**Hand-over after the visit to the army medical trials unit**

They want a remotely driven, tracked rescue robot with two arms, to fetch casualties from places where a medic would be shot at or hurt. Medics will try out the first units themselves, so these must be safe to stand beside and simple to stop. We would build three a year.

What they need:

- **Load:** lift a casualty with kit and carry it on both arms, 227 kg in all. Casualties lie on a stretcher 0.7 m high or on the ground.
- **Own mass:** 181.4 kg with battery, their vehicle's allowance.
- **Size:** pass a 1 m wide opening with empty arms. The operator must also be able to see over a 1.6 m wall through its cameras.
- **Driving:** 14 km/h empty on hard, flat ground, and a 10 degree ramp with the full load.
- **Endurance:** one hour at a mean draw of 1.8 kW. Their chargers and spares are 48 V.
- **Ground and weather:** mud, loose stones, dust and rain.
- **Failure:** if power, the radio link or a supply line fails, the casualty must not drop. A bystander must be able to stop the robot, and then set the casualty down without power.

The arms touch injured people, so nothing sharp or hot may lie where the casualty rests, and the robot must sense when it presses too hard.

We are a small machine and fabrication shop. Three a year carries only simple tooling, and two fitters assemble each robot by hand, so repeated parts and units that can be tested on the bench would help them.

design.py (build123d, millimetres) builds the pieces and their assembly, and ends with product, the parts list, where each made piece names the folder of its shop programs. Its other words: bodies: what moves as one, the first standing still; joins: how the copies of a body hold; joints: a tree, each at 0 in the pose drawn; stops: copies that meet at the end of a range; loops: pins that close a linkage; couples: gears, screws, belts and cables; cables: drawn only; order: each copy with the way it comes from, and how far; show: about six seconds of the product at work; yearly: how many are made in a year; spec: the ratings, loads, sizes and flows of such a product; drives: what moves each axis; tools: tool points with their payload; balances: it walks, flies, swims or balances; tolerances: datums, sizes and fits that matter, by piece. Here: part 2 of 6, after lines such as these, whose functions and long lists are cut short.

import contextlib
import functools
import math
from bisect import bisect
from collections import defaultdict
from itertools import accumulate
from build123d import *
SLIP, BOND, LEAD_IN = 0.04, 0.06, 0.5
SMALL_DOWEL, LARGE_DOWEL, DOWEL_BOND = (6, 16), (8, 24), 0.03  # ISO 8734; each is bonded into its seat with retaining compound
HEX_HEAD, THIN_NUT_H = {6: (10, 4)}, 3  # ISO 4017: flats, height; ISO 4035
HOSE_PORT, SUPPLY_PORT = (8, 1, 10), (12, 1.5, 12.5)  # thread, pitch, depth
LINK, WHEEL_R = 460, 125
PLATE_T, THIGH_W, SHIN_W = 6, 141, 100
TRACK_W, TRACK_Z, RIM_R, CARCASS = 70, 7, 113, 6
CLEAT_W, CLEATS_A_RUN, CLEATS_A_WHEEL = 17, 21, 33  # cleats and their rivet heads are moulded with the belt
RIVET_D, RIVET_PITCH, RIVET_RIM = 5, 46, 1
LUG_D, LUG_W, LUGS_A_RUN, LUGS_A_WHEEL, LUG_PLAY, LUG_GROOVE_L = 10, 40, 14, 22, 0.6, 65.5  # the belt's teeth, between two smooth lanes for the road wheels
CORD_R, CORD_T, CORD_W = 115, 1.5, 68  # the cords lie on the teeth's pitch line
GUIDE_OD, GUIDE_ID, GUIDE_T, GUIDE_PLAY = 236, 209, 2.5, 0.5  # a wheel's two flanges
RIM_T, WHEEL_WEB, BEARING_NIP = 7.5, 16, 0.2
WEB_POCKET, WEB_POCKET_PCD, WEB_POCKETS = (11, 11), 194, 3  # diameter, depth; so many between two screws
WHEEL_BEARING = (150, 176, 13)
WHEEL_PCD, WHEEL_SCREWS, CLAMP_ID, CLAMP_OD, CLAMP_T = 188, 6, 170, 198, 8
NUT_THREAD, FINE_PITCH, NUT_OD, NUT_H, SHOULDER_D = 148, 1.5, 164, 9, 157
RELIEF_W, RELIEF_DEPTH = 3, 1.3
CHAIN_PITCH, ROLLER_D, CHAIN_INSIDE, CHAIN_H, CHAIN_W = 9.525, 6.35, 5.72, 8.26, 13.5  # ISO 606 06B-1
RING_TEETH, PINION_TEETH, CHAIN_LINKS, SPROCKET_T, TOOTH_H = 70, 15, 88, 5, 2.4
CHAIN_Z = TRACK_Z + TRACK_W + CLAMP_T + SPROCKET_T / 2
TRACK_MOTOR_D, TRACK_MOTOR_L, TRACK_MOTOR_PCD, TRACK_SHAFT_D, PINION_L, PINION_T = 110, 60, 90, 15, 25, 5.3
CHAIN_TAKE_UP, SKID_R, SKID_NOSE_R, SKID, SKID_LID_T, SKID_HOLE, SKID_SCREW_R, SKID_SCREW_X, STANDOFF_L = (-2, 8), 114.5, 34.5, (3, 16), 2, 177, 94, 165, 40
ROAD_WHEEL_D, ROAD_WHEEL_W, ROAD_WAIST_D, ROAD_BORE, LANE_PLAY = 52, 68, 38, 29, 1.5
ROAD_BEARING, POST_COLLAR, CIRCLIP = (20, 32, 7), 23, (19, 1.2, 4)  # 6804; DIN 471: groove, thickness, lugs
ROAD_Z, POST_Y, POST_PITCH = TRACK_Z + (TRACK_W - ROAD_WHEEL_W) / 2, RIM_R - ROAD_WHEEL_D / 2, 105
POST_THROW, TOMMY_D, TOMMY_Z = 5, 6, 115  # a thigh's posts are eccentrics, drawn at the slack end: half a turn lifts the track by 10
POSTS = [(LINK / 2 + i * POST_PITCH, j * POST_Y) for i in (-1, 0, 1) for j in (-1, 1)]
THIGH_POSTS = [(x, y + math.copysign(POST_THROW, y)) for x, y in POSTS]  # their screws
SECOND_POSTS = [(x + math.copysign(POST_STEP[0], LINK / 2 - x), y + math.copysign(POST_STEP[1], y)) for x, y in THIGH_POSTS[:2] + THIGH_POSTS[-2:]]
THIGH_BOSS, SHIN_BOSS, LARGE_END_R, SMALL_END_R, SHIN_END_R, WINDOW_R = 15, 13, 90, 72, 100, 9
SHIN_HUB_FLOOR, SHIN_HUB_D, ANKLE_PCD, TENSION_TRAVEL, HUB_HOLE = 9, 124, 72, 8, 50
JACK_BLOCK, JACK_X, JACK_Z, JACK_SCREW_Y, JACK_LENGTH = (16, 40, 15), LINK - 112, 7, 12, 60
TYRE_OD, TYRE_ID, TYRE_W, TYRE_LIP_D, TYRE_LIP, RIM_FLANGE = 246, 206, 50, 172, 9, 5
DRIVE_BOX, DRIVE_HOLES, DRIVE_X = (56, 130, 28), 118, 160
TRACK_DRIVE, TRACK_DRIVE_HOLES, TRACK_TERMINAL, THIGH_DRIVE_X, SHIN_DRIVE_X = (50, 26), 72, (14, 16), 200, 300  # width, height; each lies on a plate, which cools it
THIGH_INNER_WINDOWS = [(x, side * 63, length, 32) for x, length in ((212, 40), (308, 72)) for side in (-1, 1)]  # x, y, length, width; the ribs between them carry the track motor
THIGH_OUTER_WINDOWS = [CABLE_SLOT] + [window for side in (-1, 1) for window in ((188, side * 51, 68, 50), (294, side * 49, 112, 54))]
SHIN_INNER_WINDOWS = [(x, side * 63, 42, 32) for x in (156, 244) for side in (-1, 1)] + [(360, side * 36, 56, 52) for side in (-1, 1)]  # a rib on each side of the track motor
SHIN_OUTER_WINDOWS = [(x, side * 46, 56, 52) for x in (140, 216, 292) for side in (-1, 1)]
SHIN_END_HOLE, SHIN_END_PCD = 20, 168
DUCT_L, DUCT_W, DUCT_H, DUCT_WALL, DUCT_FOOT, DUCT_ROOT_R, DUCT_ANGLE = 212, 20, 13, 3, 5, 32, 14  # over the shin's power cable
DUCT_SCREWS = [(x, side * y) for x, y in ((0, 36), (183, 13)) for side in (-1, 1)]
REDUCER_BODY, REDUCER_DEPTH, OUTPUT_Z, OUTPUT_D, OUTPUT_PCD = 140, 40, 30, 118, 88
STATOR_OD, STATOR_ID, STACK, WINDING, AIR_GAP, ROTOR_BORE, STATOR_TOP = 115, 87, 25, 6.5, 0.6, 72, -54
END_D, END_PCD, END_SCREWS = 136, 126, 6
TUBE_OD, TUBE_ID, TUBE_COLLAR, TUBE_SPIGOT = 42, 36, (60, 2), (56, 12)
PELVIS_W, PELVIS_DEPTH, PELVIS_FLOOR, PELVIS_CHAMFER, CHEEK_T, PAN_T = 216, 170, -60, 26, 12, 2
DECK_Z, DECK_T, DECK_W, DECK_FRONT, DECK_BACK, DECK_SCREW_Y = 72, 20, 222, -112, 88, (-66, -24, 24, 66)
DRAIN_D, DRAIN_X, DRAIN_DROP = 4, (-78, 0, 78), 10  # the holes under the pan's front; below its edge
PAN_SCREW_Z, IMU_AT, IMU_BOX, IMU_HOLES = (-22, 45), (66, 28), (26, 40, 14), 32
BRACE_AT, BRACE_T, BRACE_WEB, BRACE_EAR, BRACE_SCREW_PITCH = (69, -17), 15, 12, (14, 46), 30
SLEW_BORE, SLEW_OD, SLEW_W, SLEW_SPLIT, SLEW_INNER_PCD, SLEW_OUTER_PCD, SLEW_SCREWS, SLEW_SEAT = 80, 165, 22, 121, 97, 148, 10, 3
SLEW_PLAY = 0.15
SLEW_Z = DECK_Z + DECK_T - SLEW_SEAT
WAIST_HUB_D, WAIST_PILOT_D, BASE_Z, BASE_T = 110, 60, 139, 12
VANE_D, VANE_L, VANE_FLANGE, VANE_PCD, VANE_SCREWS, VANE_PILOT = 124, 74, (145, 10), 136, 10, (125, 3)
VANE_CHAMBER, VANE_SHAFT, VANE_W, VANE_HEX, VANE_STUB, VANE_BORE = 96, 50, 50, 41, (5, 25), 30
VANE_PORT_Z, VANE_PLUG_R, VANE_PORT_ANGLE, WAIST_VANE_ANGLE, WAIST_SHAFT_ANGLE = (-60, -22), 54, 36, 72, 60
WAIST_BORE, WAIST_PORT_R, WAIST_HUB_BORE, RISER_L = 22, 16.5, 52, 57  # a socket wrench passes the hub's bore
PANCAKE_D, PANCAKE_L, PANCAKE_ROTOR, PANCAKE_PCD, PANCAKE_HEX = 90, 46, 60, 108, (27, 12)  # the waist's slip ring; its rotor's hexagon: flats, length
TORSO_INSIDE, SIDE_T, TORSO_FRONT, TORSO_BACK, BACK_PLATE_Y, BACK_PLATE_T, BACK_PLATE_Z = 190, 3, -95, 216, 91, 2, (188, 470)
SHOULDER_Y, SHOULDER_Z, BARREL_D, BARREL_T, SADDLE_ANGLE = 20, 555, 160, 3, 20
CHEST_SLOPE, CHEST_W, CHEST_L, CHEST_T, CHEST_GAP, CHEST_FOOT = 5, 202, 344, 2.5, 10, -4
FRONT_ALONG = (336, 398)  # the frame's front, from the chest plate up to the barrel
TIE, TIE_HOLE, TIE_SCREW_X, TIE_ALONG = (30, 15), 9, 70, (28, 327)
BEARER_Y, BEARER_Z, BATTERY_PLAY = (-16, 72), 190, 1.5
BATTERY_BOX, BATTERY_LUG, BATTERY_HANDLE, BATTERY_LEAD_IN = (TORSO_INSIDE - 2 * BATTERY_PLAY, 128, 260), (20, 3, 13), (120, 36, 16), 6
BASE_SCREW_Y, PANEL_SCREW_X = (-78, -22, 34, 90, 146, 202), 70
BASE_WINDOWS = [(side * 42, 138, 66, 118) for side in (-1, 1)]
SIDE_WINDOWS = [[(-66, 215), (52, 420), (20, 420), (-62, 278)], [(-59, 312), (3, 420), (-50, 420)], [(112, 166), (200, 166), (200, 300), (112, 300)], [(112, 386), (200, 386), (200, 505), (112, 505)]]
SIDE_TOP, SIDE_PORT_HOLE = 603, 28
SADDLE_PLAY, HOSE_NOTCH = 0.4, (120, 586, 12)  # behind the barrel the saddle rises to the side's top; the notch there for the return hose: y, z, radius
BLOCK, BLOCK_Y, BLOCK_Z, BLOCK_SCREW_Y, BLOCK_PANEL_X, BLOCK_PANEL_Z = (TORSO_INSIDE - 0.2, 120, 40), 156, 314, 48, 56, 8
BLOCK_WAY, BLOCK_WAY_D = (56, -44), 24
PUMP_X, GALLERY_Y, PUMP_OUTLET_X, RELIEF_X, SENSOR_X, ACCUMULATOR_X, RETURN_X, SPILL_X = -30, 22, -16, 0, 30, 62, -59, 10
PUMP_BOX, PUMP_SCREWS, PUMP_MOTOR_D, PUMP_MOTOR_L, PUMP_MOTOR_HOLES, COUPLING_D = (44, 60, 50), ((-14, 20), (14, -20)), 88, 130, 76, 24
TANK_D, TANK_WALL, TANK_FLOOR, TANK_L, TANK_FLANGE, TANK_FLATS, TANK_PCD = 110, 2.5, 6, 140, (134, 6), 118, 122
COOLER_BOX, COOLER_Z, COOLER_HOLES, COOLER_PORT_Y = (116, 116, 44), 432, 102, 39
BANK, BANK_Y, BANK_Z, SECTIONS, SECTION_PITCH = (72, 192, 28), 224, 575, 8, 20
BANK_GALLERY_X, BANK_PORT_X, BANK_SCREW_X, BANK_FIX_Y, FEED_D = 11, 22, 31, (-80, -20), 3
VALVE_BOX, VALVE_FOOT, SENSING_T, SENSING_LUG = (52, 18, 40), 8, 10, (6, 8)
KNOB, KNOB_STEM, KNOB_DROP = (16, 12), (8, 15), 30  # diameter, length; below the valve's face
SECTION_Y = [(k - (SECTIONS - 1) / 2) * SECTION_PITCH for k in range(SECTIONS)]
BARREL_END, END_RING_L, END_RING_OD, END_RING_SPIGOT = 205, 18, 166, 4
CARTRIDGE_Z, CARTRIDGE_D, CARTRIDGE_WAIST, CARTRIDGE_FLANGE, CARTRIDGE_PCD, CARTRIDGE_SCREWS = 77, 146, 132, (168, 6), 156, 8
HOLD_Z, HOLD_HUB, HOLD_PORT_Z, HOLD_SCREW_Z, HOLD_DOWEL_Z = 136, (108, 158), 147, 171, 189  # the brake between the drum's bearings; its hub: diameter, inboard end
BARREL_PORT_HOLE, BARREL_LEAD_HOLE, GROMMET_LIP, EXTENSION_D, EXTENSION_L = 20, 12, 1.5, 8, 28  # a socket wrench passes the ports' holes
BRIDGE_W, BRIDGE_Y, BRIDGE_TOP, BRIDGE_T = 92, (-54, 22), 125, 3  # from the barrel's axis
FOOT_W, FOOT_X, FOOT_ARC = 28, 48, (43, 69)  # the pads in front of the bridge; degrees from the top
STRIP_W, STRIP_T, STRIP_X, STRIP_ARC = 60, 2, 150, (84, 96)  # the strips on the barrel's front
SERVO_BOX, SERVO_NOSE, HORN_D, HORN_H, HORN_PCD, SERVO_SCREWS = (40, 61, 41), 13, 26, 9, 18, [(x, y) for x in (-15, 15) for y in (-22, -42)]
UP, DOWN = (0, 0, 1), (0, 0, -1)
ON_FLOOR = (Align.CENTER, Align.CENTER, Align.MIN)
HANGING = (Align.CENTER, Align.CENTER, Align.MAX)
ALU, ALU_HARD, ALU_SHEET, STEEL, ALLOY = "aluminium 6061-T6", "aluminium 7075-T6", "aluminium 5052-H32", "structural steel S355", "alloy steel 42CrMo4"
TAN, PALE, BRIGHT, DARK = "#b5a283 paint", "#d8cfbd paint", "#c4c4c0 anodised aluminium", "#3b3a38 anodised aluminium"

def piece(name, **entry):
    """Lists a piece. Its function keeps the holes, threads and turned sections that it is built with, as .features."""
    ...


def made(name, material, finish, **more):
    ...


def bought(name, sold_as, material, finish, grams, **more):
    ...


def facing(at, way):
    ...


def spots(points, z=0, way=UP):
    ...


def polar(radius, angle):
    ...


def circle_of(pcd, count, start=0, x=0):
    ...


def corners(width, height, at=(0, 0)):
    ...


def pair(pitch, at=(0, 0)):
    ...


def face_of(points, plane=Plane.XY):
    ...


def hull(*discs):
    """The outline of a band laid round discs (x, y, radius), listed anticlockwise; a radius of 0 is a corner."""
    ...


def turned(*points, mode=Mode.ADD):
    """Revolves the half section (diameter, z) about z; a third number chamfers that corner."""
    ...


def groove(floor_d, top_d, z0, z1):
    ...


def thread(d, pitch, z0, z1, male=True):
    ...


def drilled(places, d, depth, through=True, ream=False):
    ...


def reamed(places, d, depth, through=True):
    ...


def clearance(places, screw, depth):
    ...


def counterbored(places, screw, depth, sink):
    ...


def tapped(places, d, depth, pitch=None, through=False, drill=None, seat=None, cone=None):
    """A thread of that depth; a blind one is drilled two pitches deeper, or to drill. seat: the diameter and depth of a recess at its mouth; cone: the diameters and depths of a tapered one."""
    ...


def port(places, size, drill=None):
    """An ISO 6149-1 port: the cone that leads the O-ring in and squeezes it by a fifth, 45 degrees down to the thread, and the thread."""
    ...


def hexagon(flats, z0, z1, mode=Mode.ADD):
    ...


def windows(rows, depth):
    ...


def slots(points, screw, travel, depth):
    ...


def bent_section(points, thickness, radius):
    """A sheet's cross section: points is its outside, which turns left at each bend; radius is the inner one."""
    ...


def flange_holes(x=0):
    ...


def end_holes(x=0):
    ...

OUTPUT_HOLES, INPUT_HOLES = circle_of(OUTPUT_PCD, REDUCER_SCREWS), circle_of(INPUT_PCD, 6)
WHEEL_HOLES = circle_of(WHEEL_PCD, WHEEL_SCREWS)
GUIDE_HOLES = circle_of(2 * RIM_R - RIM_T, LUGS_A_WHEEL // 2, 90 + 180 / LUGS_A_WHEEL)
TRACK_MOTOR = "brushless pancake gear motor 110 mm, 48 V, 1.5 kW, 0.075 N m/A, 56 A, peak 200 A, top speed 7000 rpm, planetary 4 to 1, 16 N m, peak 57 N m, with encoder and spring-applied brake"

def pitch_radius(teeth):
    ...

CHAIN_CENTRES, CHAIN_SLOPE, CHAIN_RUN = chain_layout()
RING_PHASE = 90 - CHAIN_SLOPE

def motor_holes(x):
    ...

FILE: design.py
@made("Track wheel", ALU, BRIGHT)
def make_track_wheel():
    """A toothed pulley with one flange. The bearing stands a little proud of its face, so that the clamp ring grips it."""
    seat, floor = WHEEL_BEARING[1] + BOND, TRACK_W - WHEEL_BEARING[2]
    inside, web, face, flange = 2 * (RIM_R - RIM_T), TRACK_W - WHEEL_WEB, TRACK_W - BEARING_NIP, TRACK_W + GUIDE_PLAY
    with BuildPart() as wheel:
        turned((inside, -GUIDE_PLAY, LEAD_IN), (2 * RIM_R, -GUIDE_PLAY, LEAD_IN), (2 * RIM_R, flange), (GUIDE_OD, flange), (GUIDE_OD, flange + GUIDE_T, LEAD_IN), (inside + 1, flange + GUIDE_T), (inside + 1, face),
               (seat, face, LEAD_IN), (seat, floor), (CLAMP_ID, floor), (CLAMP_ID, web), (inside, web, 1))
        drilled(spots(circle_of(2 * RIM_R, LUGS_A_WHEEL, 90), -GUIDE_PLAY, DOWN), LUG_D + LUG_PLAY, LUG_GROOVE_L, through=False)  # grooves for the belt's teeth
        pockets = [at for k, at in enumerate(circle_of(WEB_POCKET_PCD, WHEEL_SCREWS * (WEB_POCKETS + 1))) if k % (WEB_POCKETS + 1)]
        drilled(spots(pockets, web, DOWN), *WEB_POCKET, through=False)
        tapped(spots(WHEEL_HOLES, face), 5, face - web, through=True)
        tapped(spots(GUIDE_HOLES, -GUIDE_PLAY, DOWN), 3, 7)
    return wheel.part


@made("Guide ring", ALU, BRIGHT)
def make_guide_ring():
    """The wheel's second flange, screwed on once the track is slid over the teeth."""
    with BuildPart() as ring:
        Cylinder(GUIDE_OD / 2, GUIDE_T, align=ON_FLOOR)
        Hole(GUIDE_ID / 2)
        clearance(spots(GUIDE_HOLES, GUIDE_T), 3, GUIDE_T)
    return ring.part


@made("Clamp ring", ALU, BRIGHT)
def make_clamp_ring():
    with BuildPart() as ring:
        with BuildSketch():
            Circle(CLAMP_OD / 2)
            Circle(CLAMP_ID / 2, mode=Mode.SUBTRACT)
        extrude(amount=CLAMP_T)
        clearance(spots(WHEEL_HOLES, CLAMP_T), 5, CLAMP_T)
    return ring.part


def sprocket_outline(teeth, phase):
    radius, seat = pitch_radius(teeth), ROLLER_D / 2 + 0.08
    with BuildSketch() as outline:
        Circle(radius + TOOTH_H)
        with PolarLocations(radius, teeth, phase):
            add(hull((0, 0, seat), (ROLLER_D, 0, seat + ROLLER_D * 0.3)), mode=Mode.SUBTRACT)
    return outline.sketch


@made("Ring sprocket", "steel C45", "blackened steel")
def make_ring_sprocket():
    with BuildPart() as sprocket:
        extrude(sprocket_outline(RING_TEETH, RING_PHASE), SPROCKET_T)
        Hole(WHEEL_BEARING[1] / 2)
        clearance(spots(WHEEL_HOLES, SPROCKET_T), 5, SPROCKET_T)
    return sprocket.part


@bought("Motor sprocket", "long-hub sprocket 06B-1, 15 teeth, bored 15 with keyway and set screw hole", "steel C45", "steel", 168)
def make_motor_sprocket():
    hub = 34
    with BuildPart() as sprocket:
        extrude(sprocket_outline(PINION_TEETH, 0), PINION_T)
        Cylinder(hub / 2, PINION_L, align=ON_FLOOR)
        Hole(TRACK_SHAFT_D / 2)
        Box(9.8, 5, PINION_L, align=(Align.MIN, Align.CENTER, Align.MIN), mode=Mode.SUBTRACT)
        tapped([facing((0, hub / 2, PINION_L / 2), (0, 1, 0))], 5, hub / 2 - 6, through=True)
    return sprocket.part


@bought("Chain", "roller chain 06B-1, simplex, 88 pitches", "steel", "grey steel", 343)
def make_chain():
    ring, pinion, plate = pitch_radius(RING_TEETH), pitch_radius(PINION_TEETH), 1.3
    wrap = PINION_TEETH * (0.5 - CHAIN_SLOPE / 180)

    def pin(s):
        if s < CHAIN_RUN:
            return Vector(polar(ring, RING_PHASE)) + Vector(polar(s * CHAIN_PITCH, -CHAIN_SLOPE))
        if s < CHAIN_RUN + wrap:
            return Vector(CHAIN_CENTRES, 0) + Vector(polar(pinion, RING_PHASE - (s - CHAIN_RUN) * 360 / PINION_TEETH))
        if s < 2 * CHAIN_RUN + wrap:
            return Vector(CHAIN_CENTRES, 0) + Vector(polar(pinion, -RING_PHASE)) - Vector(polar((s - CHAIN_RUN - wrap) * CHAIN_PITCH, CHAIN_SLOPE))
        return Vector(polar(ring, RING_PHASE + (CHAIN_LINKS - s) * 360 / RING_TEETH))

    pins = [pin(s) for s in range(CHAIN_LINKS)]
    links = [hull((a.X, a.Y, CHAIN_H / 2), (b.X, b.Y, CHAIN_H / 2)) for a, b in zip(pins, pins[1:] + pins[:1])]
    with BuildPart() as chain:
        for k in (0, 1):  # inner and outer plates
            for z in (CHAIN_INSIDE / 2 + k * (plate + 0.1), -CHAIN_INSIDE / 2 - plate - k * (plate + 0.1)):
                extrude([Pos(0, 0, z) * link for link in links[k::2]], plate, dir=UP)
        with Locations(pins):
            Cylinder(ROLLER_D / 2, CHAIN_W - 1)
    return chain.part


@bought("Track motor", TRACK_MOTOR, "aluminium case", "#4a4036 paint", 1900)
def make_track_motor():
    with BuildPart() as motor:
        turned((0, 0), (TRACK_MOTOR_D, 0, 1), (TRACK_MOTOR_D, TRACK_MOTOR_L - 14, 2), (76, TRACK_MOTOR_L - 14), (76, TRACK_MOTOR_L, 2), (20.4, TRACK_MOTOR_L), (20.4, 30), (0, 30))
        for z in range(14, 42, 6):  # cooling ribs
            groove(TRACK_MOTOR_D - 5, TRACK_MOTOR_D, z, z + 3)
        tapped(spots(motor_holes(0), 0, DOWN), 6, 12)
    return motor.part


@bought("Track motor shaft", TRACK_MOTOR, "alloy steel", "bright steel", 150)
def make_track_motor_shaft():
    tip = CHAIN_Z + PINION_T / 2
    with BuildPart() as shaft:
        turned((0, 30.2), (20, 30.2), (20, tip - PINION_L), (TRACK_SHAFT_D, tip - PINION_L), (TRACK_SHAFT_D, tip, LEAD_IN), (0, tip))
        with Locations((0, 0, tip - 2)):  # key 5 x 5 x 20, DIN 6885
            Box(9.5, 5, 20, align=(Align.MIN, Align.CENTER, Align.MAX))
    return shaft.part


@bought("Track drive", "servo drive, one axis, 48 V, phases 80 A, peak 210 A, rail current limit, CAN, own 24 V brake output, safe stop 1", "aluminium case", "black paint", 180)
def make_track_drive():
    width, height = TRACK_DRIVE
    with BuildPart() as drive:
        footed_box(width, TRACK_DRIVE_HOLES, height - 4)
        with GridLocations(2 * TRACK_TERMINAL[0], TRACK_TERMINAL[1], 2, 3):  # rail and signals on one side, phases on the other
            Cylinder(5, height, align=ON_FLOOR)
    return drive.part


def round_the_track(a_run, a_wheel, radius):
    """Evenly spaced places on the loop, with x pointing outward: so many pitches make a straight run, and so many a wheel."""
    places, half = [], a_run + a_wheel / 2
    for k in range(2 * a_run + a_wheel):
        back, s = divmod(k, half)
        place = Pos(LINK * min(s / a_run, 1), 0) * Rot(0, 0, 90 - max(s - a_run, 0) * 360 / a_wheel) * Pos(radius, 0)
        places.append(Pos(LINK, 0) * Rot(0, 0, 180) * place if back else place)
    return places


def track_outside():
    height = WHEEL_R - RIM_R - CARCASS
    with BuildSketch() as outside:
        add(hull((0, 0, RIM_R + CARCASS), (LINK, 0, RIM_R + CARCASS)))
        with Locations(round_the_track(CLEATS_A_RUN, CLEATS_A_WHEEL, RIM_R + CARCASS)):
            Polygon((-1, -CLEAT_W / 2), (height, 1 - CLEAT_W / 2), (height, CLEAT_W / 2 - 1), (-1, CLEAT_W / 2), align=None)
    return outside.sketch


def cord_band():
    with BuildSketch(Plane.XY.offset(-TRACK_W / 2)) as band:
        for grow, mode in ((CORD_T / 2, Mode.ADD), (-CORD_T / 2, Mode.SUBTRACT)):
            add(hull((0, 0, CORD_R + grow), (LINK, 0, CORD_R + grow)), mode=mode)
    return band.sketch


@bought("Track cord", "endless woven aramid cord band 68 x 1.5, 1643 long, dipped for bonding to rubber, 40 kN", "aramid fabric", "black fabric", 190)
def make_track_cord():
    with BuildPart() as cord:
        extrude(cord_band(), CORD_W)
    return cord.part


@made("Track", "rubber NR", "#7b7973 rubber")
def make_track():
    """A toothed belt, cured round its band of cords."""
    inner, outer = RIVET_D / 2, RIVET_D / 2 + RIVET_RIM
    rivet_rim = Solid.revolve(face_of([(-RIVET_RIM, inner), (0, inner), (0, outer), (-RIVET_RIM, outer)]), 360, Axis.X)
    with BuildPart() as track:
        extrude(track_outside(), TRACK_W / 2, both=True)
        extrude(hull((0, 0, RIM_R), (LINK, 0, RIM_R)), TRACK_W / 2, both=True, mode=Mode.SUBTRACT)
        with Locations(round_the_track(LUGS_A_RUN, LUGS_A_WHEEL, RIM_R)):
            Cylinder(LUG_D / 2, LUG_W)
        with Locations([place * Pos(0, 0, side * RIVET_PITCH / 2) for place in round_the_track(CLEATS_A_RUN, CLEATS_A_WHEEL, WHEEL_R) for side in (-1, 1)]):
            add(rivet_rim, mode=Mode.SUBTRACT)
        extrude(cord_band(), CORD_W, mode=Mode.SUBTRACT)
    return track.part


@made("Tyre rim", ALU, DARK)
def make_tyre_rim():
    top, inside = RIM_FLANGE + TYRE_W - TYRE_LIP, TYRE_ID - 6
    with BuildPart() as rim:
        turned((CLAMP_ID, 0), (TYRE_ID + 4, 0, LEAD_IN), (TYRE_ID + 4, RIM_FLANGE), (TYRE_ID, RIM_FLANGE), (TYRE_ID, top, 1), (inside, top), (inside, RIM_FLANGE), (CLAMP_ID, RIM_FLANGE))
        clearance(spots(WHEEL_HOLES, 0, DOWN), 5, RIM_FLANGE)
    return rim.part


@made("Hip tyre", "rubber NR", "#1d2024 rubber")
def make_hip_tyre():
    with BuildPart() as tyre:
        with BuildSketch(Plane.XZ) as section:
            Polygon((TYRE_ID / 2, 0), (TYRE_OD / 2, 0), (TYRE_OD / 2, TYRE_W), (TYRE_LIP_D / 2, TYRE_W), (TYRE_LIP_D / 2, TYRE_W - TYRE_LIP), (TYRE_ID / 2, TYRE_W - TYRE_LIP), align=None)
            inboard, outboard = section.vertices().group_by(Axis.X)[-1].sort_by(Axis.Y)
            fillet(inboard, 14)
            fillet(outboard, 30)
        revolve(axis=Axis.Z)
    return tyre.part


@made("Road wheel", "acetal (POM)", "black plastic")
def make_road_wheel():
    """Its two treads roll on the belt's smooth lanes, and the teeth pass between them."""
    _, seat, width = ROAD_BEARING
    tread = (ROAD_WHEEL_W - LUG_W) / 2 - LANE_PLAY
    with BuildPart() as wheel:
        turned((seat, 0, LEAD_IN), (ROAD_WHEEL_D, 0, 1), (ROAD_WHEEL_D, ROAD_WHEEL_W, 1), (seat, ROAD_WHEEL_W, LEAD_IN), (seat, ROAD_WHEEL_W - width), (ROAD_BORE, ROAD_WHEEL_W - width), (ROAD_BORE, width), (seat, width))
        groove(ROAD_WAIST_D, ROAD_WHEEL_D, tread, ROAD_WHEEL_W - tread)
    return wheel.part


ROAD_RINGS = 23.8, 24.2  # where the two rings of a road wheel's bearing meet


@piece("Road bearing outer ring", bought="BEARING 6804")
def make_road_bearing_outer_ring():
    _, od, width = ROAD_BEARING
    with BuildPart() as ring:
        turned((ROAD_RINGS[1], 0.3), (od - 4, 0.3), (od - 4, 0), (od, 0), (od, width), (od - 4, width), (od - 4, width - 0.3), (ROAD_RINGS[1], width - 0.3))
    return ring.part


@piece("Road bearing inner ring", bought="BEARING 6804")
def make_road_bearing_inner_ring():
    bore, _, width = ROAD_BEARING
    with BuildPart() as ring:
        turned((bore, 0), (ROAD_RINGS[0], 0), (ROAD_RINGS[0], width), (bore, width))
    return ring.part


@bought("Circlip", "shaft circlip DIN 471 20 x 1.2, groove 19 x 1.3", "spring steel", "blackened spring steel", 1.3)
def make_circlip():
    groove_d, thickness, lug = CIRCLIP
    with BuildPart() as clip:
        with BuildSketch():
            with Locations((0, 0.5)):
                Circle(groove_d / 2 + 2.1)
            Rectangle(3 * lug, groove_d, align=(Align.CENTER, Align.MAX))
            Circle(groove_d / 2 + lug, mode=Mode.INTERSECT)
            Circle(groove_d / 2, mode=Mode.SUBTRACT)
            Rectangle(lug, groove_d, align=(Align.CENTER, Align.MAX), mode=Mode.SUBTRACT)
            with Locations((0, -groove_d / 2 - 1.4)), GridLocations(2 * lug, 0, 2, 1):  # for the pliers
                Circle(1, mode=Mode.SUBTRACT)
        extrude(amount=thickness)
    return clip.part


CLIP_Z = ROAD_Z + ROAD_WHEEL_W + 0.1


def post(length, throw=0):
    """It spaces the link's plates, and is a road wheel's axle."""
    d, (groove_d, clip, _) = ROAD_BEARING[0], CIRCLIP
    with BuildPart() as bar:
        turned((0, 0), (POST_COLLAR, 0, LEAD_IN), (POST_COLLAR, ROAD_Z), (d, ROAD_Z), (d, length, LEAD_IN), (0, length))
        groove(groove_d, d, CLIP_Z, CLIP_Z + clip + 0.1)
        tapped([facing((0, throw, 0), DOWN), facing((0, throw, length), UP)], 6, 12)
        if throw:  # a bar in this hole turns it
            drilled([facing((d / 2, 0, TOMMY_Z), (1, 0, 0))], TOMMY_D, d)
    return bar.part


@made("Thigh post", ALU, DARK)
def make_thigh_post():
    return post(THIGH_W, POST_THROW)


@made("Shin post", ALU, DARK)
def make_shin_post():
    return post(SHIN_W)


SKID_NOSE = CHAIN_CENTRES + sum(CHAIN_TAKE_UP) / 2
SKID_HOLES = [polar(SKID_SCREW_R, angle) for angle in (90, 150, 210, 270)] + [(SKID_SCREW_X, 0)]


def skid_outline(grow):
    return hull((0, 0, SKID_R + grow), (SKID_NOSE, 0, SKID_NOSE_R + grow))


def skid_joint():
    """The middle of a straight side, where the band's ends meet, and that side's slope."""
    slope = math.degrees(math.asin((SKID_R - SKID_NOSE_R) / SKID_NOSE))
    return Vector(SKID_NOSE / 2, 0) + Vector(polar((SKID_R + SKID_NOSE_R) / 2, slope - 90)), slope


@made("Chain skid", ALU_SHEET, DARK)
def make_chain_skid():
    """A band round the chain that keeps stones and fingers out."""
    (thickness, width), (middle, slope) = SKID, skid_joint()
    with BuildPart() as skid:
        with BuildSketch():
            add(skid_outline(thickness / 2))
            add(skid_outline(-thickness / 2), mode=Mode.SUBTRACT)
            with Locations(middle):
                Rectangle(1, 2 * thickness, rotation=slope, mode=Mode.SUBTRACT)
        extrude(amount=-width)
    return skid.part


@made("Chain cover", ALU_SHEET, DARK)
def make_chain_cover():
    with BuildPart() as cover:
        extrude(skid_outline(SKID[0] / 2 + 1), SKID_LID_T)
        drilled(spots([(0, 0)], SKID_LID_T), SKID_HOLE, SKID_LID_T)
        clearance(spots(SKID_HOLES, SKID_LID_T), 4, SKID_LID_T)
    return cover.part


@bought("Guard standoff", "hexagon standoff M4 x 40, female both ends", "aluminium", "bright aluminium", 4)
def make_guard_standoff():
    with BuildPart() as standoff:
        hexagon(7, 0, STANDOFF_L)
        tapped([facing((0, 0, 0), DOWN), facing((0, 0, STANDOFF_L), UP)], 4, 10)
    return standoff.part


def duct_outline(less):
    half = DUCT_W / 2 - less
    with BuildSketch() as outline:
        add(hull((0, 0, DUCT_ROOT_R - less), (1.5 * DUCT_ROOT_R, 0, half - 1)))
        add(hull((0, 0, half), (DUCT_L, 0, half)))
    return outline.sketch


@made("Cable duct", "ASA", "#c4c4c0 plastic")
def make_cable_duct():
    with BuildPart() as duct:
        extrude(duct_outline(0), DUCT_H)
        with Locations(*DUCT_SCREWS):
            Cylinder(6, DUCT_H, align=ON_FLOOR)
        extrude(duct_outline(DUCT_WALL), DUCT_H - DUCT_WALL, mode=Mode.SUBTRACT)
        counterbored(spots(DUCT_SCREWS, DUCT_H), 4, DUCT_H, DUCT_H - DUCT_FOOT)
    return duct.part


def leg_plate(upper_r, lower_r, posts, boss, openings):
    (near, _), (far, y) = posts[0], posts[-1]
    bosses = [near, far] if lower_r < y + boss else [near]
    extrude(hull((0, 0, upper_r), *((x, -y, boss) for x in bosses), (LINK, 0, lower_r), *((x, y, boss) for x in bosses[::-1])), PLATE_T)
    windows(openings, PLATE_T)
    clearance(spots(posts, PLATE_T), 6, PLATE_T)


def drive_seats(reducer_x, cap_x):
    drilled(spots([(reducer_x, 0)], PLATE_T), REDUCER_BODY + 0.3, PLATE_T)
    clearance(spots(flange_holes(reducer_x), PLATE_T), 6, PLATE_T)
    drilled(spots([(cap_x, 0)], PLATE_T), STATOR_OD + 0.3, PLATE_T)
    clearance(spots(end_holes(cap_x), PLATE_T), 5, PLATE_T)


@made("Thigh inner plate", ALU, DARK)
def make_thigh_inner_plate():
    with BuildPart() as plate:
        leg_plate(LARGE_END_R, SMALL_END_R, THIGH_POSTS, THIGH_BOSS, THIGH_INNER_WINDOWS)
        clearance(spots(SECOND_POSTS, PLATE_T), 6, PLATE_T)
        drive_seats(0, LINK)
        slots(motor_holes(LINK - SKID_NOSE), 6, CHAIN_TAKE_UP[1] - CHAIN_TAKE_UP[0], PLATE_T)
        tapped(spots(pair(DRIVE_HOLES, (DRIVE_X, 0)), PLATE_T), 4, PLATE_T, through=True)
    return plate.part


@made("Thigh outer plate", ALU, "#8d857c anodised aluminium")
def make_thigh_outer_plate():
    with BuildPart() as plate:
        leg_plate(SMALL_END_R, SHIN_END_R, THIGH_POSTS, THIGH_BOSS, THIGH_OUTER_WINDOWS)
        clearance(spots(SECOND_POSTS, PLATE_T), 6, PLATE_T)
        drive_seats(LINK, 0)
        clearance(spots([(LINK - x, y) for x, y in SKID_HOLES], PLATE_T), 4, PLATE_T)
        tapped(spots([(THIGH_DRIVE_X + x, 0) for _, x in pair(TRACK_DRIVE_HOLES)], PLATE_T), 4, PLATE_T, through=True)
    return plate.part


ANKLE_HOLES = circle_of(ANKLE_PCD, 4, 45)


@made("Shin inner plate", ALU, DARK)
def make_shin_inner_plate():
    with BuildPart() as plate:
        leg_plate(SMALL_END_R, SMALL_END_R, POSTS, SHIN_BOSS, SHIN_INNER_WINDOWS)
        drilled(spots([(0, 0)], PLATE_T), TUBE_SPIGOT[0] + 0.2, PLATE_T)
        clearance(spots(OUTPUT_HOLES, PLATE_T), 6, PLATE_T)
        slots(motor_holes(SKID_NOSE), 6, CHAIN_TAKE_UP[1] - CHAIN_TAKE_UP[0], PLATE_T)
        slots([(LINK + x, y) for x, y in ANKLE_HOLES], 6, TENSION_TRAVEL, PLATE_T)
        drilled(spots([(LINK, 0)], PLATE_T), HUB_HOLE - 10, PLATE_T)
        tapped(spots(pair(TRACK_DRIVE_HOLES, (SHIN_DRIVE_X, 0)), PLATE_T), 4, PLATE_T, through=True)
    return plate.part


@made("Shin outer plate", ALU, BRIGHT)
def make_shin_outer_plate():
    with BuildPart() as plate:
        extrude(hull((0, 0, SHIN_END_R), (LINK, 0, SHIN_END_R)), PLATE_T)
        windows(SHIN_OUTER_WINDOWS, PLATE_T)
        drilled(spots([(0, 0), (LINK, 0)], PLATE_T), HUB_HOLE, PLATE_T)
        drilled(spots(circle_of(SHIN_END_PCD, END_SCREWS) + circle_of(SHIN_END_PCD, END_SCREWS, x=LINK), PLATE_T), SHIN_END_HOLE, PLATE_T)
        clearance(spots(POSTS, PLATE_T), 6, PLATE_T)
        clearance(spots(end_holes() + pair(2 * JACK_SCREW_Y, (JACK_X, 0)), PLATE_T), 5, PLATE_T)
        slots(end_holes(LINK), 5, TENSION_TRAVEL, PLATE_T)
        tapped(spots(SKID_HOLES, PLATE_T) + [Rot(0, 0, side * DUCT_ANGLE) * hole for side in (-1, 1) for hole in spots(DUCT_SCREWS, PLATE_T)], 4, PLATE_T, through=True)
    return plate.part


@made("Shin hub", ALU, DARK)
def make_shin_hub():
    bore, _, width = WHEEL_BEARING
    seat = TRACK_Z + TRACK_W - width
    seat_end, thread_end = seat + width - 0.5, seat + width + NUT_H + 2
    with BuildPart() as hub:
        turned((TUBE_SPIGOT[0], 0, LEAD_IN), (SHIN_HUB_D, 0, LEAD_IN), (SHIN_HUB_D, seat - 5), (SHOULDER_D, seat - 5), (SHOULDER_D, seat), (bore, seat), (bore, seat_end, LEAD_IN), (NUT_THREAD, seat_end),
               (NUT_THREAD, thread_end, 1.2), (END_D, thread_end), (END_D, SHIN_W, LEAD_IN), (STATOR_OD + 1, SHIN_W, LEAD_IN), (STATOR_OD + 1, SHIN_HUB_FLOOR), (TUBE_SPIGOT[0], SHIN_HUB_FLOOR))
        groove(NUT_THREAD - 2 * RELIEF_DEPTH, NUT_THREAD, seat_end, seat_end + RELIEF_W)
        thread(NUT_THREAD, FINE_PITCH, thread_end, seat_end + RELIEF_W)
        clearance(spots(OUTPUT_HOLES, 0, DOWN), 6, SHIN_HUB_FLOOR)
        tapped(spots(ANKLE_HOLES, 0, DOWN), 6, SHIN_HUB_FLOOR, through=True)
        tapped(spots(end_holes(), SHIN_W), 5, 12)
    return hub.part


@made("Jack block", ALU, DARK)
def make_jack_block():
    length, width, height = JACK_BLOCK
    with BuildPart() as block:
        Box(length, width, height, align=HANGING)
        tapped(spots(pair(2 * JACK_SCREW_Y)), 5, height, through=True)
        tapped([facing((-length / 2, 0, -JACK_Z), (-1, 0, 0))], 6, length, through=True)
    return block.part


@piece("Jack nut", bought="ISO4035 M6")
def make_jack_nut():
    with BuildPart() as nut:
        hexagon(HEX_HEAD[6][0], 0, THIN_NUT_H)
        Hole(3)
    return nut.part


# ======================================== Pelvis and waist ========================================

SLEWING_RING = "bolted crossed roller bearing 80 x 165 x 22, sealed, static 50.9 kN"
LARGE_VANE = "hydraulic single-vane actuator 96 x 50, 300 deg, rated 280 bar, 880 N m at 210 bar, hollow hexagon shaft, absolute encoder"
SLEW_INNER_HOLES, SLEW_OUTER_HOLES = circle_of(SLEW_INNER_PCD, SLEW_SCREWS), circle_of(SLEW_OUTER_PCD, SLEW_SCREWS)
VANE_HOLES, PANCAKE_HOLES = circle_of(VANE_PCD, VANE_SCREWS, 180 / VANE_SCREWS), circle_of(PANCAKE_PCD, 3)
DECK_HOLES = [(side * (PELVIS_W - CHEEK_T) / 2, y) for side in (-1, 1) for y in DECK_SCREW_Y]
VANE_SIDE_PORTS = [facing((VANE_D / 2, 0, z), (1, 0, 0)) for z in VANE_PORT_Z]
WAIST_PORTS = spots([polar(WAIST_PORT_R, angle) for angle in (300, 240)], VANE_STUB[1])  # in the shaft's end, which turns with the torso and its valve
VANE_SIDE_PLUG, VANE_END_PLUG = facing((VANE_D / 2, 0, sum(VANE_PORT_Z) / 2), (1, 0, 0)), facing((-VANE_PLUG_R, 0, -VANE_L), DOWN)
PLUG_D, PLUG_H = 9, 8


def pelvis_outline(grow, top):
    y, z, cut = PELVIS_DEPTH / 2 + grow, PELVIS_FLOOR - grow, PELVIS_CHAMFER + grow * (2 - math.sqrt(2))
    return [(-y, top), (-y, z + cut), (cut - y, z), (y - cut, z), (y, z + cut), (y, top)]

@made("Pelvis cheek", ALU, BRIGHT)
def make_pelvis_cheek():
    with BuildPart() as cheek:
        with BuildSketch() as outline:
            Polygon(*pelvis_outline(0, DECK_Z), align=None)
            fillet(outline.vertices().filter_by_position(Axis.Y, PELVIS_FLOOR, 0), 6)
        extrude(amount=CHEEK_T)
        drilled(spots([(0, 0)], CHEEK_T), TUBE_SPIGOT[0] + 0.2, CHEEK_T)
        clearance(spots(OUTPUT_HOLES, CHEEK_T), 6, CHEEK_T)
        tapped(spots(pair(IMU_HOLES, IMU_AT), CHEEK_T), 4, CHEEK_T, through=True)
        tapped(spots([hole for side in (-1, 1) for hole in pair(BRACE_SCREW_PITCH, (side * BRACE_AT[0], BRACE_AT[1]))], CHEEK_T), 8, CHEEK_T, through=True)
        tapped([facing((y, DECK_Z, CHEEK_T / 2), (0, 1, 0)) for y in DECK_SCREW_Y], 8, 17)
        tapped([facing((side * PELVIS_DEPTH / 2, z, CHEEK_T / 2), (side, 0, 0)) for side in (-1, 1) for z in PAN_SCREW_Z], 4, 10)
    return cheek.part


BRACE_L = PELVIS_W - 2 * CHEEK_T


def brace_holes(inset, way):
    return [facing((side * (BRACE_L / 2 - inset), y, BRACE_T / 2), (side * way, 0, 0)) for side in (-1, 1) for _, y in pair(BRACE_SCREW_PITCH)]


@made("Pelvis brace", ALU, BRIGHT)
def make_pelvis_brace():
    """Two of them tie the cheeks below the deck and close the pelvis to a frame, which takes the legs' splay as a pull."""
    with BuildPart() as brace:
        with BuildSketch() as outline:
            Rectangle(BRACE_L, BRACE_WEB)
            with GridLocations(BRACE_L - BRACE_EAR[0], 0, 2, 1):
                Rectangle(*BRACE_EAR)
            fillet(outline.vertices().filter_by_position(Axis.Y, -BRACE_WEB, BRACE_WEB), 2)
        extrude(amount=BRACE_T)
        clearance(brace_holes(0, 1), 8, BRACE_EAR[0])
    return brace.part


def pan_screws():
    return [facing((i * (PELVIS_W - CHEEK_T) / 2, j * (PELVIS_DEPTH / 2 + PAN_T), z), (0, j, 0)) for j in (-1, 1) for i in (-1, 1) for z in PAN_SCREW_Z]


@made("Pelvis pan", ALU_SHEET, "#bdb29c paint")
def make_pelvis_pan():
    with BuildPart() as pan:
        extrude(Plane.YZ * bent_section(pelvis_outline(PAN_T, DECK_Z - 1), PAN_T, PAN_T), PELVIS_W / 2, both=True)
        clearance(pan_screws(), 4, PAN_T)
        y, z = pelvis_outline(PAN_T, DECK_Z)[1]
        drilled([facing((x, y + DRAIN_DROP, z - DRAIN_DROP), (0, -1, -1)) for x in DRAIN_X], DRAIN_D, PAN_T)
    return pan.part


@made("Pelvis deck", ALU, BRIGHT)
def make_pelvis_deck():
    floor = DECK_T - SLEW_SEAT
    with BuildPart() as deck:
        with BuildSketch(), Locations((0, (DECK_FRONT + DECK_BACK) / 2)):
            RectangleRounded(DECK_W, DECK_BACK - DECK_FRONT, 5)
        extrude(amount=DECK_T)
        with Locations((0, 0, DECK_T)):
            CounterBoreHole(VANE_PILOT[0] / 2, (SLEW_OD + SLEW_PLAY) / 2, SLEW_SEAT)
        clearance(spots(DECK_HOLES, DECK_T), 8, DECK_T)
        tapped(spots(SLEW_OUTER_HOLES, floor), 5, floor, through=True)
        tapped(spots(VANE_HOLES, floor), 6, floor, through=True)
    return deck.part


@bought("Inertial unit", "inertial measurement unit, three gyroscopes and three accelerometers, 5 V, CAN", "aluminium case", "orange paint", 45)
def make_inertial_unit():
    length, width, height = IMU_BOX
    with BuildPart() as unit:
        Box(length, width, 3, align=ON_FLOOR)
        Box(length, IMU_HOLES - 9, height, align=ON_FLOOR)
        clearance(spots(pair(IMU_HOLES), 3), 4, 3)
    return unit.part


def slewing_race(gap):
    return [(SLEW_SPLIT + gap, z) for z in (0, 6)] + [(SLEW_SPLIT + 10 + gap, SLEW_W / 2)] + [(SLEW_SPLIT + gap, z) for z in (SLEW_W - 6, SLEW_W)]


@bought("Waist bearing outer ring", SLEWING_RING, "bearing steel", "ground steel", 1479)
def make_waist_bearing_outer_ring():
    with BuildPart() as ring:
        turned((SLEW_OD, SLEW_W, LEAD_IN), (SLEW_OD, 0, LEAD_IN), *slewing_race(0.6))
        counterbored(spots(SLEW_OUTER_HOLES, SLEW_W), 5, SLEW_W, 5.4)
    return ring.part


@bought("Waist bearing inner ring", SLEWING_RING, "bearing steel", "ground steel", 1121)
def make_waist_bearing_inner_ring():
    with BuildPart() as ring:
        turned((SLEW_BORE, SLEW_W, LEAD_IN), (SLEW_BORE, 0, LEAD_IN), *slewing_race(0))
        tapped(spots(SLEW_INNER_HOLES, SLEW_W), 5, SLEW_W, through=True)
    return ring.part


WAIST_HUB_FLOOR = DECK_Z + VANE_STUB[1] - 0.5


@made("Waist hub", ALU_HARD, DARK)
def make_waist_hub():
    """Its hexagon ends below the shaft's end, so that the risers turn freely in the round bore above."""
    nose, seat, top, pilot = DECK_Z + VANE_STUB[0], SLEW_Z + SLEW_W, BASE_Z + 5, SLEW_BORE - SLIP
    with BuildPart() as hub:
        turned((VANE_HEX, nose), (SLEW_BORE - 14, nose, LEAD_IN), (SLEW_BORE - 14, SLEW_Z), (pilot, SLEW_Z, LEAD_IN), (pilot, seat), (WAIST_HUB_D, seat, LEAD_IN), (WAIST_HUB_D, BASE_Z, LEAD_IN),
               (WAIST_PILOT_D, BASE_Z), (WAIST_PILOT_D, top, LEAD_IN), (WAIST_HUB_BORE, top, LEAD_IN), (WAIST_HUB_BORE, WAIST_HUB_FLOOR), (VANE_HEX, WAIST_HUB_FLOOR))
        hexagon(VANE_HEX + 0.1, nose, WAIST_HUB_FLOOR, Mode.SUBTRACT)
        clearance(spots(SLEW_INNER_HOLES, BASE_Z), 5, BASE_Z - seat)
    return hub.part


def sector(inner, outer, start, end, z0, z1):
    return Rot(0, 0, start) * Solid.revolve(face_of([(inner / 2, z0), (outer / 2, z0), (outer / 2, z1), (inner / 2, z1)], Plane.XZ), end - start, Axis.Z)


def large_vane_body(bore, plug, ports=(), fixings=()):
    (flange_d, flange_t), (pilot_d, pilot_h), top = VANE_FLANGE, VANE_PILOT, (VANE_W - VANE_L) / 2
    with BuildPart() as body:
        turned((bore, -VANE_L), (VANE_D, -VANE_L, 1.5), (VANE_D, -flange_t), (flange_d, -flange_t), (flange_d, 0), (pilot_d - SLIP, 0), (pilot_d - SLIP, pilot_h, LEAD_IN),
               (VANE_SHAFT + 0.2, pilot_h), (VANE_SHAFT + 0.2, 4 - VANE_L), (bore, 4 - VANE_L))
        add(sector(VANE_SHAFT - 2, VANE_CHAMBER, 14, 346, top - VANE_W, top), mode=Mode.SUBTRACT)  # the chamber, less its stop
        clearance(spots(VANE_HOLES), 6, flange_t)
        if ports:
            port(ports, HOSE_PORT)
        if fixings:
            tapped(spots(fixings, -VANE_L, DOWN), 4, 8)
        with Locations(plug * Pos(0, 0, -1)):
            Cylinder(PLUG_D / 2, PLUG_H + 1, align=ON_FLOOR)
        tapped([plug * Pos(0, 0, PLUG_H)], 6, 6.5, 0.5)
    return body.part


def large_vane_shaft(bore, ports=(), socket=None):
    top = (VANE_W - VANE_L) / 2
    with BuildPart() as shaft:
        turned((0, 4.2 - VANE_L), (VANE_SHAFT, 4.2 - VANE_L), (VANE_SHAFT, VANE_STUB[0]), (0, VANE_STUB[0]))
        hexagon(VANE_HEX, *VANE_STUB)
        add(sector(VANE_SHAFT - 2, VANE_CHAMBER - 0.3, 171, 189, top - VANE_W + 0.15, top - 0.15))
        Hole(bore / 2)
        if ports:
            port(ports, HOSE_PORT)
        if socket:
            hexagon(socket[0] + 0.2, -VANE_L, socket[1] + 0.5 - VANE_L, Mode.SUBTRACT)
    return shaft.part


@bought("Waist actuator", LARGE_VANE + ", ports in the shaft", "aluminium 7075 body", "grey anodised aluminium", 1850)
def make_waist_actuator():
    return large_vane_body(PANCAKE_HEX[0] + 7, VANE_END_PLUG, fixings=PANCAKE_HOLES)


@bought("Waist actuator shaft", LARGE_VANE + ", ports in the shaft", "alloy steel", "bright steel", 1180)
def make_waist_actuator_shaft():
    return large_vane_shaft(WAIST_BORE, WAIST_PORTS, PANCAKE_HEX)


PANCAKE = "slip ring 90 x 46, 4 x 80 A, peak 150 A, and 14 signal rings, sealed, with hexagon rotor and side exits"


@bought("Waist slip ring", PANCAKE, "aluminium case", "black anodised aluminium", 480)
def make_waist_slip_ring():
    room = PANCAKE_ROTOR + 0.4
    with BuildPart() as case:
        turned((0, -PANCAKE_L), (PANCAKE_D, -PANCAKE_L, 2), (PANCAKE_D, 0), (PANCAKE_HEX[0] + 7, 0), (PANCAKE_HEX[0] + 7, -4), (room, -4), (room, 4 - PANCAKE_L), (0, 4 - PANCAKE_L))
        with BuildSketch(), PolarLocations(PANCAKE_PCD / 2 - 6, len(PANCAKE_HOLES)):
            SlotCenterToCenter(12, 10)
        extrude(amount=-4)
        clearance(spots(PANCAKE_HOLES), 4, 4)
    return case.part


@bought("Waist slip ring rotor", PANCAKE, "plastic with silver rings", "black plastic", 320)
def make_waist_slip_ring_rotor():
    flats, length = PANCAKE_HEX
    with BuildPart() as rotor:
        turned((0, 4.2 - PANCAKE_L), (PANCAKE_ROTOR, 4.2 - PANCAKE_L), (PANCAKE_ROTOR, -4.2), (0, -4.2))
        hexagon(flats, -4.2, length)
        Cylinder(WAIST_BORE / 2, length, align=ON_FLOOR, mode=Mode.SUBTRACT)
    return rotor.part


# ======================================== Torso ========================================

CHEST = Plane(origin=(0, TORSO_FRONT, BASE_Z), x_dir=(1, 0, 0), z_dir=(0, *polar(1, 180 - CHEST_SLOPE))).location
TIE_PLACES = [CHEST * Pos(0, along, CHEST_GAP) for along in TIE_ALONG]
BEARERS = [(y, BEARER_Z - TIE[1] / 2) for y in BEARER_Y] + [(BEARER_Y[1], BEARER_Z + BATTERY_BOX[2] + BATTERY_PLAY + TIE[1] / 2)]  # two under the battery, one over it
BEARER_PLACES = [Pos(0, y - TIE[0] + TIE_HOLE, z) * Rot(90, 0, 0) for y, z in BEARERS]
SIDE_HOLES = {  # y, z
    "base": [(y, BASE_Z + BASE_T / 2) for y in BASE_SCREW_Y],
    "ties": [tuple((place * Pos(0, 0, TIE_HOLE - TIE[0])).position)[1:] for place in TIE_PLACES],
    "bearers": BEARERS,
    "block": [(BLOCK_Y + side * BLOCK_SCREW_Y, BLOCK_Z + BLOCK[2] / 2) for side in (-1, 1)],
    "bank": [(BANK_Y + y, BANK_Z + BANK[2] / 2) for y in BANK_FIX_Y],
}
COOLER_SCREWS = corners(COOLER_HOLES, COOLER_HOLES, (BLOCK_Y, COOLER_Z))


@made("Torso base", ALU, BRIGHT)
def make_torso_base():
    with BuildPart() as base:
        with BuildSketch(), Locations((0, (TORSO_FRONT + TORSO_BACK) / 2)):
            RectangleRounded(TORSO_INSIDE, TORSO_BACK - TORSO_FRONT, 2)
        extrude(amount=BASE_T)
        windows(BASE_WINDOWS, BASE_T)
        drilled(spots([(0, 0)], BASE_T), WAIST_PILOT_D + 0.3, BASE_T)
        clearance(spots(SLEW_INNER_HOLES, BASE_T), 5, BASE_T)
        tapped([facing((side * TORSO_INSIDE / 2, y, BASE_T / 2), (side, 0, 0)) for side in (-1, 1) for y in BASE_SCREW_Y], 6, 15)
        tapped([facing((side * PANEL_SCREW_X, TORSO_BACK, BASE_T / 2), (0, 1, 0)) for side in (-1, 1)], 5, 13)
    return base.part


@made("Frame side", STEEL, TAN)
def make_frame_side():
    saddle = SHOULDER_Z - BARREL_D / 2 * math.sin(math.radians(SADDLE_ANGLE))
    brow = TORSO_FRONT + (saddle - BASE_Z) * math.tan(math.radians(CHEST_SLOPE))
    with BuildPart() as side:
        with BuildSketch():
            Polygon((TORSO_FRONT, BASE_Z), (TORSO_BACK, BASE_Z), (TORSO_BACK, SIDE_TOP), (SHOULDER_Y, SIDE_TOP), (SHOULDER_Y, saddle), (brow, saddle), align=None)
            with Locations((SHOULDER_Y, SHOULDER_Z)):
                Circle((BARREL_D + SADDLE_PLAY) / 2, mode=Mode.SUBTRACT)
            add(hull(HOSE_NOTCH, (HOSE_NOTCH[0], SIDE_TOP, HOSE_NOTCH[2])), mode=Mode.SUBTRACT)
            for window in SIDE_WINDOWS:
                opening = face_of(window)
                add(opening.fillet_2d(6, opening.vertices()), mode=Mode.SUBTRACT)
        extrude(amount=SIDE_T)
        clearance(spots([hole for holes in SIDE_HOLES.values() for hole in holes], SIDE_T), 6, SIDE_T)
        clearance(spots(COOLER_SCREWS, SIDE_T), 5, SIDE_T)
        for y in (BANK_Y + y for y in SECTION_Y if BANK_Y + y < TORSO_BACK):  # for the stems of the valves' knobs; the last is open to the edge
            r, z = KNOB_STEM[0] / 2 + 1, BANK_Z - SENSING_T - KNOB_DROP
            extrude(hull((y, z, r), (TORSO_BACK + r, z, r)) if y + r > TORSO_BACK else Pos(y, z) * Face(Wire.make_circle(r)), SIDE_T, dir=UP, mode=Mode.SUBTRACT)
        drilled(spots([(BLOCK_Y + k * GALLERY_Y, BLOCK_Z + BLOCK[2] / 2) for k in (-1, 1)], SIDE_T), SIDE_PORT_HOLE, SIDE_T)
    return side.part


@made("Frame back", STEEL, TAN)
def make_frame_back():
    height = BACK_PLATE_Z[1] - BACK_PLATE_Z[0]
    with BuildPart() as back:
        Box(TORSO_INSIDE, height, BACK_PLATE_T, align=ON_FLOOR)
        with GridLocations(TORSO_INSIDE / 2 - 8, height / 3, 2, 3):
            Hole(32)
    return back.part


@made("Frame front", STEEL, TAN)
def make_frame_front():
    with BuildPart() as front:
        Box(TORSO_INSIDE, FRONT_ALONG[1] - FRONT_ALONG[0], BACK_PLATE_T, align=ON_FLOOR)
    return front.part


def barrel_port_places(heights):
    way = Vector(polar(1, -VANE_PORT_ANGLE))
    return [facing(way * (BARREL_D / 2) + Vector(0, 0, side * (CARTRIDGE_Z + z)), way) for side in (-1, 1) for z in heights]


@made("Shoulder barrel", STEEL, TAN)
def make_shoulder_barrel():
    with BuildPart() as barrel:
        Cylinder(BARREL_D / 2, 2 * (BARREL_END - END_RING_L))
        Hole(BARREL_D / 2 - BARREL_T)
        drilled(barrel_port_places([*VANE_PORT_Z, HOLD_PORT_Z - CARTRIDGE_Z]), BARREL_PORT_HOLE, BARREL_T + 2)
        drilled(barrel_port_places([sum(VANE_PORT_Z) / 2, HOLD_SCREW_Z - CARTRIDGE_Z]), BARREL_LEAD_HOLE, BARREL_T + 2)
    return barrel.part


@bought("Grommet", "push-in rubber grommet for a 12 mm hole in 3 mm sheet, bore 8", "rubber", "black rubber", 0.7)
def make_grommet():
    hole, lip, under = BARREL_LEAD_HOLE, BARREL_LEAD_HOLE + 2 * GROMMET_LIP, -BARREL_T - 0.3
    with BuildPart() as grommet:
        turned((EXTENSION_D, GROMMET_LIP), (lip, GROMMET_LIP, 1), (lip, 0), (hole, 0), (hole, under), (hole + 1, under), (hole - 1, under - GROMMET_LIP), (EXTENSION_D, under - GROMMET_LIP))
    return grommet.part


@bought("Socket extension", "rigid M8 sensor connector extension, 3 poles, keyed, 28 long", "plastic and brass", "nickel", 6)
def make_socket_extension():
    """It brings the shoulder encoder's socket out through the barrel."""
    with BuildPart() as extension:
        turned((0, -5), (6, -5), (6, 0), (EXTENSION_D, 0), (EXTENSION_D, EXTENSION_L, LEAD_IN), (0, EXTENSION_L))
        thread(6, 0.5, 0, -5)
    return extension.part


CARTRIDGE_HOLES, CARTRIDGE_DOWELS = circle_of(CARTRIDGE_PCD, CARTRIDGE_SCREWS), circle_of(CARTRIDGE_PCD, 4, 180 / CARTRIDGE_SCREWS)


@made("Barrel ring", STEEL, TAN)
def make_barrel_ring():
    spigot, root = BARREL_D - 2 * BARREL_T - 0.3, -END_RING_L
    with BuildPart() as ring:
        turned((CARTRIDGE_D + 0.3, root - END_RING_SPIGOT), (spigot, root - END_RING_SPIGOT, LEAD_IN), (spigot, root), (END_RING_OD, root, 1), (END_RING_OD, 0, LEAD_IN), (CARTRIDGE_D + 0.3, 0, LEAD_IN))
        tapped(spots(CARTRIDGE_HOLES), 5, 12)
        reamed(spots(CARTRIDGE_DOWELS), SMALL_DOWEL[0] + DOWEL_BOND, 12, through=False)
    return ring.part


@made("Neck bridge", STEEL, TAN)
def make_neck_bridge():
    front, back = BRIDGE_Y
    with BuildPart() as bridge:
        section = bent_section([(BRIDGE_W / 2, 0), (BRIDGE_W / 2, BRIDGE_TOP), (-BRIDGE_W / 2, BRIDGE_TOP), (-BRIDGE_W / 2, 0)], BRIDGE_T, BRIDGE_T)
        extrude(Plane.XZ.offset(-back) * section, back - front, dir=(0, -1, 0))
        Cylinder(BARREL_D / 2, 2 * BRIDGE_W, rotation=(0, 90, 0), mode=Mode.SUBTRACT)
        extrude(Pos(0, 0, BRIDGE_TOP) * hull((0, 0, HORN_D / 2 + 1), (0, 2 * back, HORN_D / 2 + 1)), BRIDGE_T, dir=DOWN, mode=Mode.SUBTRACT)
        clearance(spots(SERVO_SCREWS, BRIDGE_TOP), 3, BRIDGE_T)
    return bridge.part


def barrel_pad(width, thickness, arc):
    with BuildPart() as pad:
        add(sector(BARREL_D, BARREL_D + 2 * thickness, 0, arc[1] - arc[0], -width / 2, width / 2))
    return pad.part


@made("Neck foot", STEEL, TAN)
def make_neck_foot():
    return barrel_pad(FOOT_W, BRIDGE_T, FOOT_ARC)


@made("Barrel strip", STEEL, TAN)
def make_barrel_strip():
    return barrel_pad(STRIP_W, STRIP_T, STRIP_ARC)


@made("Torso tie", ALU, DARK)
def make_torso_tie():
    depth, height = TIE
    with BuildPart() as tie:
        Box(TORSO_INSIDE, height, depth, align=HANGING)
        tapped([facing((side * TORSO_INSIDE / 2, 0, TIE_HOLE - depth), (side, 0, 0)) for side in (-1, 1)], 6, 15)
        tapped(spots([(-TIE_SCREW_X, 0), (TIE_SCREW_X, 0)]), 5, 11)
    return tie.part


CHEST_HOLES = [(side * TIE_SCREW_X, along) for side in (-1, 1) for along in TIE_ALONG]


@made("Chest plate", ALU_SHEET, TAN)
def make_chest_plate():
    with BuildPart() as plate:
        with BuildSketch(), Locations((0, CHEST_FOOT + CHEST_L / 2)):
            RectangleRounded(CHEST_W, CHEST_L, 8)
        extrude(amount=CHEST_T)
        clearance(spots(CHEST_HOLES, CHEST_T), 5, CHEST_T)
    return plate.part


BATTERY_PLUG = facing((50, -BATTERY_BOX[1] / 2 - 9, 24), DOWN)
BATTERY_SCREWS = [facing((side * TIE_SCREW_X, -BATTERY_BOX[1] / 2, -TIE[1] / 2), (0, -1, 0)) for side in (-1, 1)]


@bought("Battery", "lithium-polymer pack 13S, 48 V, 40 Ah, 200 A, with protection board and thermistors, handle and two lugs", "cells in a composite case", "#2a2724 plastic", 11600)
def make_battery():
    """It slides out forward on its bearers; handle, lugs and plug are on its front."""
    front, (span, reach, bar) = -BATTERY_BOX[1] / 2, BATTERY_HANDLE
    with BuildPart() as pack:
        Box(*BATTERY_BOX, align=ON_FLOOR)
        chamfer(pack.faces().sort_by(Axis.Y)[-1].edges(), BATTERY_LEAD_IN)
        with Locations(*[(side * TIE_SCREW_X, front) for side in (-1, 1)]):
            Box(*BATTERY_LUG, align=(Align.CENTER, Align.MIN, Align.MAX))
        with BuildSketch(Plane.XY.offset(BATTERY_BOX[2] / 2)), Locations((0, front)):
            RectangleRounded(span + bar, 2 * reach, 12)
            RectangleRounded(span, 2 * reach - bar, 4, mode=Mode.SUBTRACT)
        extrude(amount=bar / 2, both=True)
        with Locations(BATTERY_PLUG.position):
            Box(30, 18, 24, align=ON_FLOOR)
        clearance(BATTERY_SCREWS, 5, BATTERY_LUG[1])
    return pack.part


# ======================================== Hydraulics ========================================

# The pump works to 210 bar, the main relief opens at 230 and the port reliefs at 250. Pump, valves and actuators are rated 280 bar; hoses and fittings 350.
GALLERY_PORT, LARGE_PORT, SMALL_PORT = (16, 1.5, 12), (14, 1.5, 11), (10, 1, 10)
TANK_HOLES, PUMP_HOLES = circle_of(TANK_PCD, 4, 45, PUMP_X), [(PUMP_X + x, y) for x, y in PUMP_SCREWS]
PUMP_MOTOR_SCREWS = corners(PUMP_MOTOR_HOLES, PUMP_MOTOR_HOLES, (PUMP_X, 0))
BLOCK_PORTS = dict(
    gauge=facing((BLOCK[0] / 2, GALLERY_Y, BLOCK[2] / 2), (1, 0, 0)),
    back=facing((-BLOCK[0] / 2, -GALLERY_Y, BLOCK[2] / 2), (-1, 0, 0)),
    spill=facing((BLOCK[0] / 2, -GALLERY_Y, BLOCK[2] / 2), (1, 0, 0)),
    vent=facing((-BLOCK[0] / 2, GALLERY_Y, BLOCK[2] / 2), (-1, 0, 0)),
    filter=facing((ACCUMULATOR_X, GALLERY_Y, BLOCK[2]), UP),
    sensor=facing((SENSOR_X, GALLERY_Y, BLOCK[2]), UP),
    accumulator=facing((ACCUMULATOR_X, GALLERY_Y, 0), DOWN),
    relief=facing((RELIEF_X, GALLERY_Y, 0), DOWN),
)


@made("Pump block", ALU_HARD, BRIGHT)
def make_pump_block():
    length, width, height = BLOCK
    middle = height / 2
    with BuildPart() as block:
        Box(*BLOCK, align=ON_FLOOR)
        port([BLOCK_PORTS["gauge"]], GALLERY_PORT, length / 2 - PUMP_OUTLET_X + 2)  # pressure gallery
        port([BLOCK_PORTS["back"], BLOCK_PORTS["vent"]], SUPPLY_PORT, length / 2 + RETURN_X + 4)  # return gallery, and the way to fill and bleed
        port([BLOCK_PORTS["spill"]], SUPPLY_PORT, length / 2 - SPILL_X + 4)  # from the reservoir to its relief valve
        port([BLOCK_PORTS["filter"], BLOCK_PORTS["accumulator"]], LARGE_PORT, middle - 3)
        port([BLOCK_PORTS["sensor"], BLOCK_PORTS["relief"]], SMALL_PORT, middle - 3)
        drilled(spots([(PUMP_OUTLET_X, GALLERY_Y), (RETURN_X, -GALLERY_Y), (RETURN_X, GALLERY_Y), (SPILL_X, -GALLERY_Y)], 0, DOWN), 6, middle - 1, through=False)
        drilled(spots([(PUMP_X, 0)], height), COUPLING_D, height)
        drilled(spots([BLOCK_WAY], height), BLOCK_WAY_D, height)  # for the waist's hoses
        tapped(spots(PUMP_MOTOR_SCREWS, height), 6, 13)
        tapped(spots(PUMP_HOLES, 0, DOWN), 6, 12)
        tapped(spots(TANK_HOLES, 0, DOWN), 5, 12)
        tapped([facing((i * length / 2, j * BLOCK_SCREW_Y, middle), (i, 0, 0)) for i in (-1, 1) for j in (-1, 1)], 6, 15)
        tapped([facing((i * BLOCK_PANEL_X, width / 2, BLOCK_PANEL_Z), (0, 1, 0)) for i in (-1, 1)], 5, 13)
    return block.part
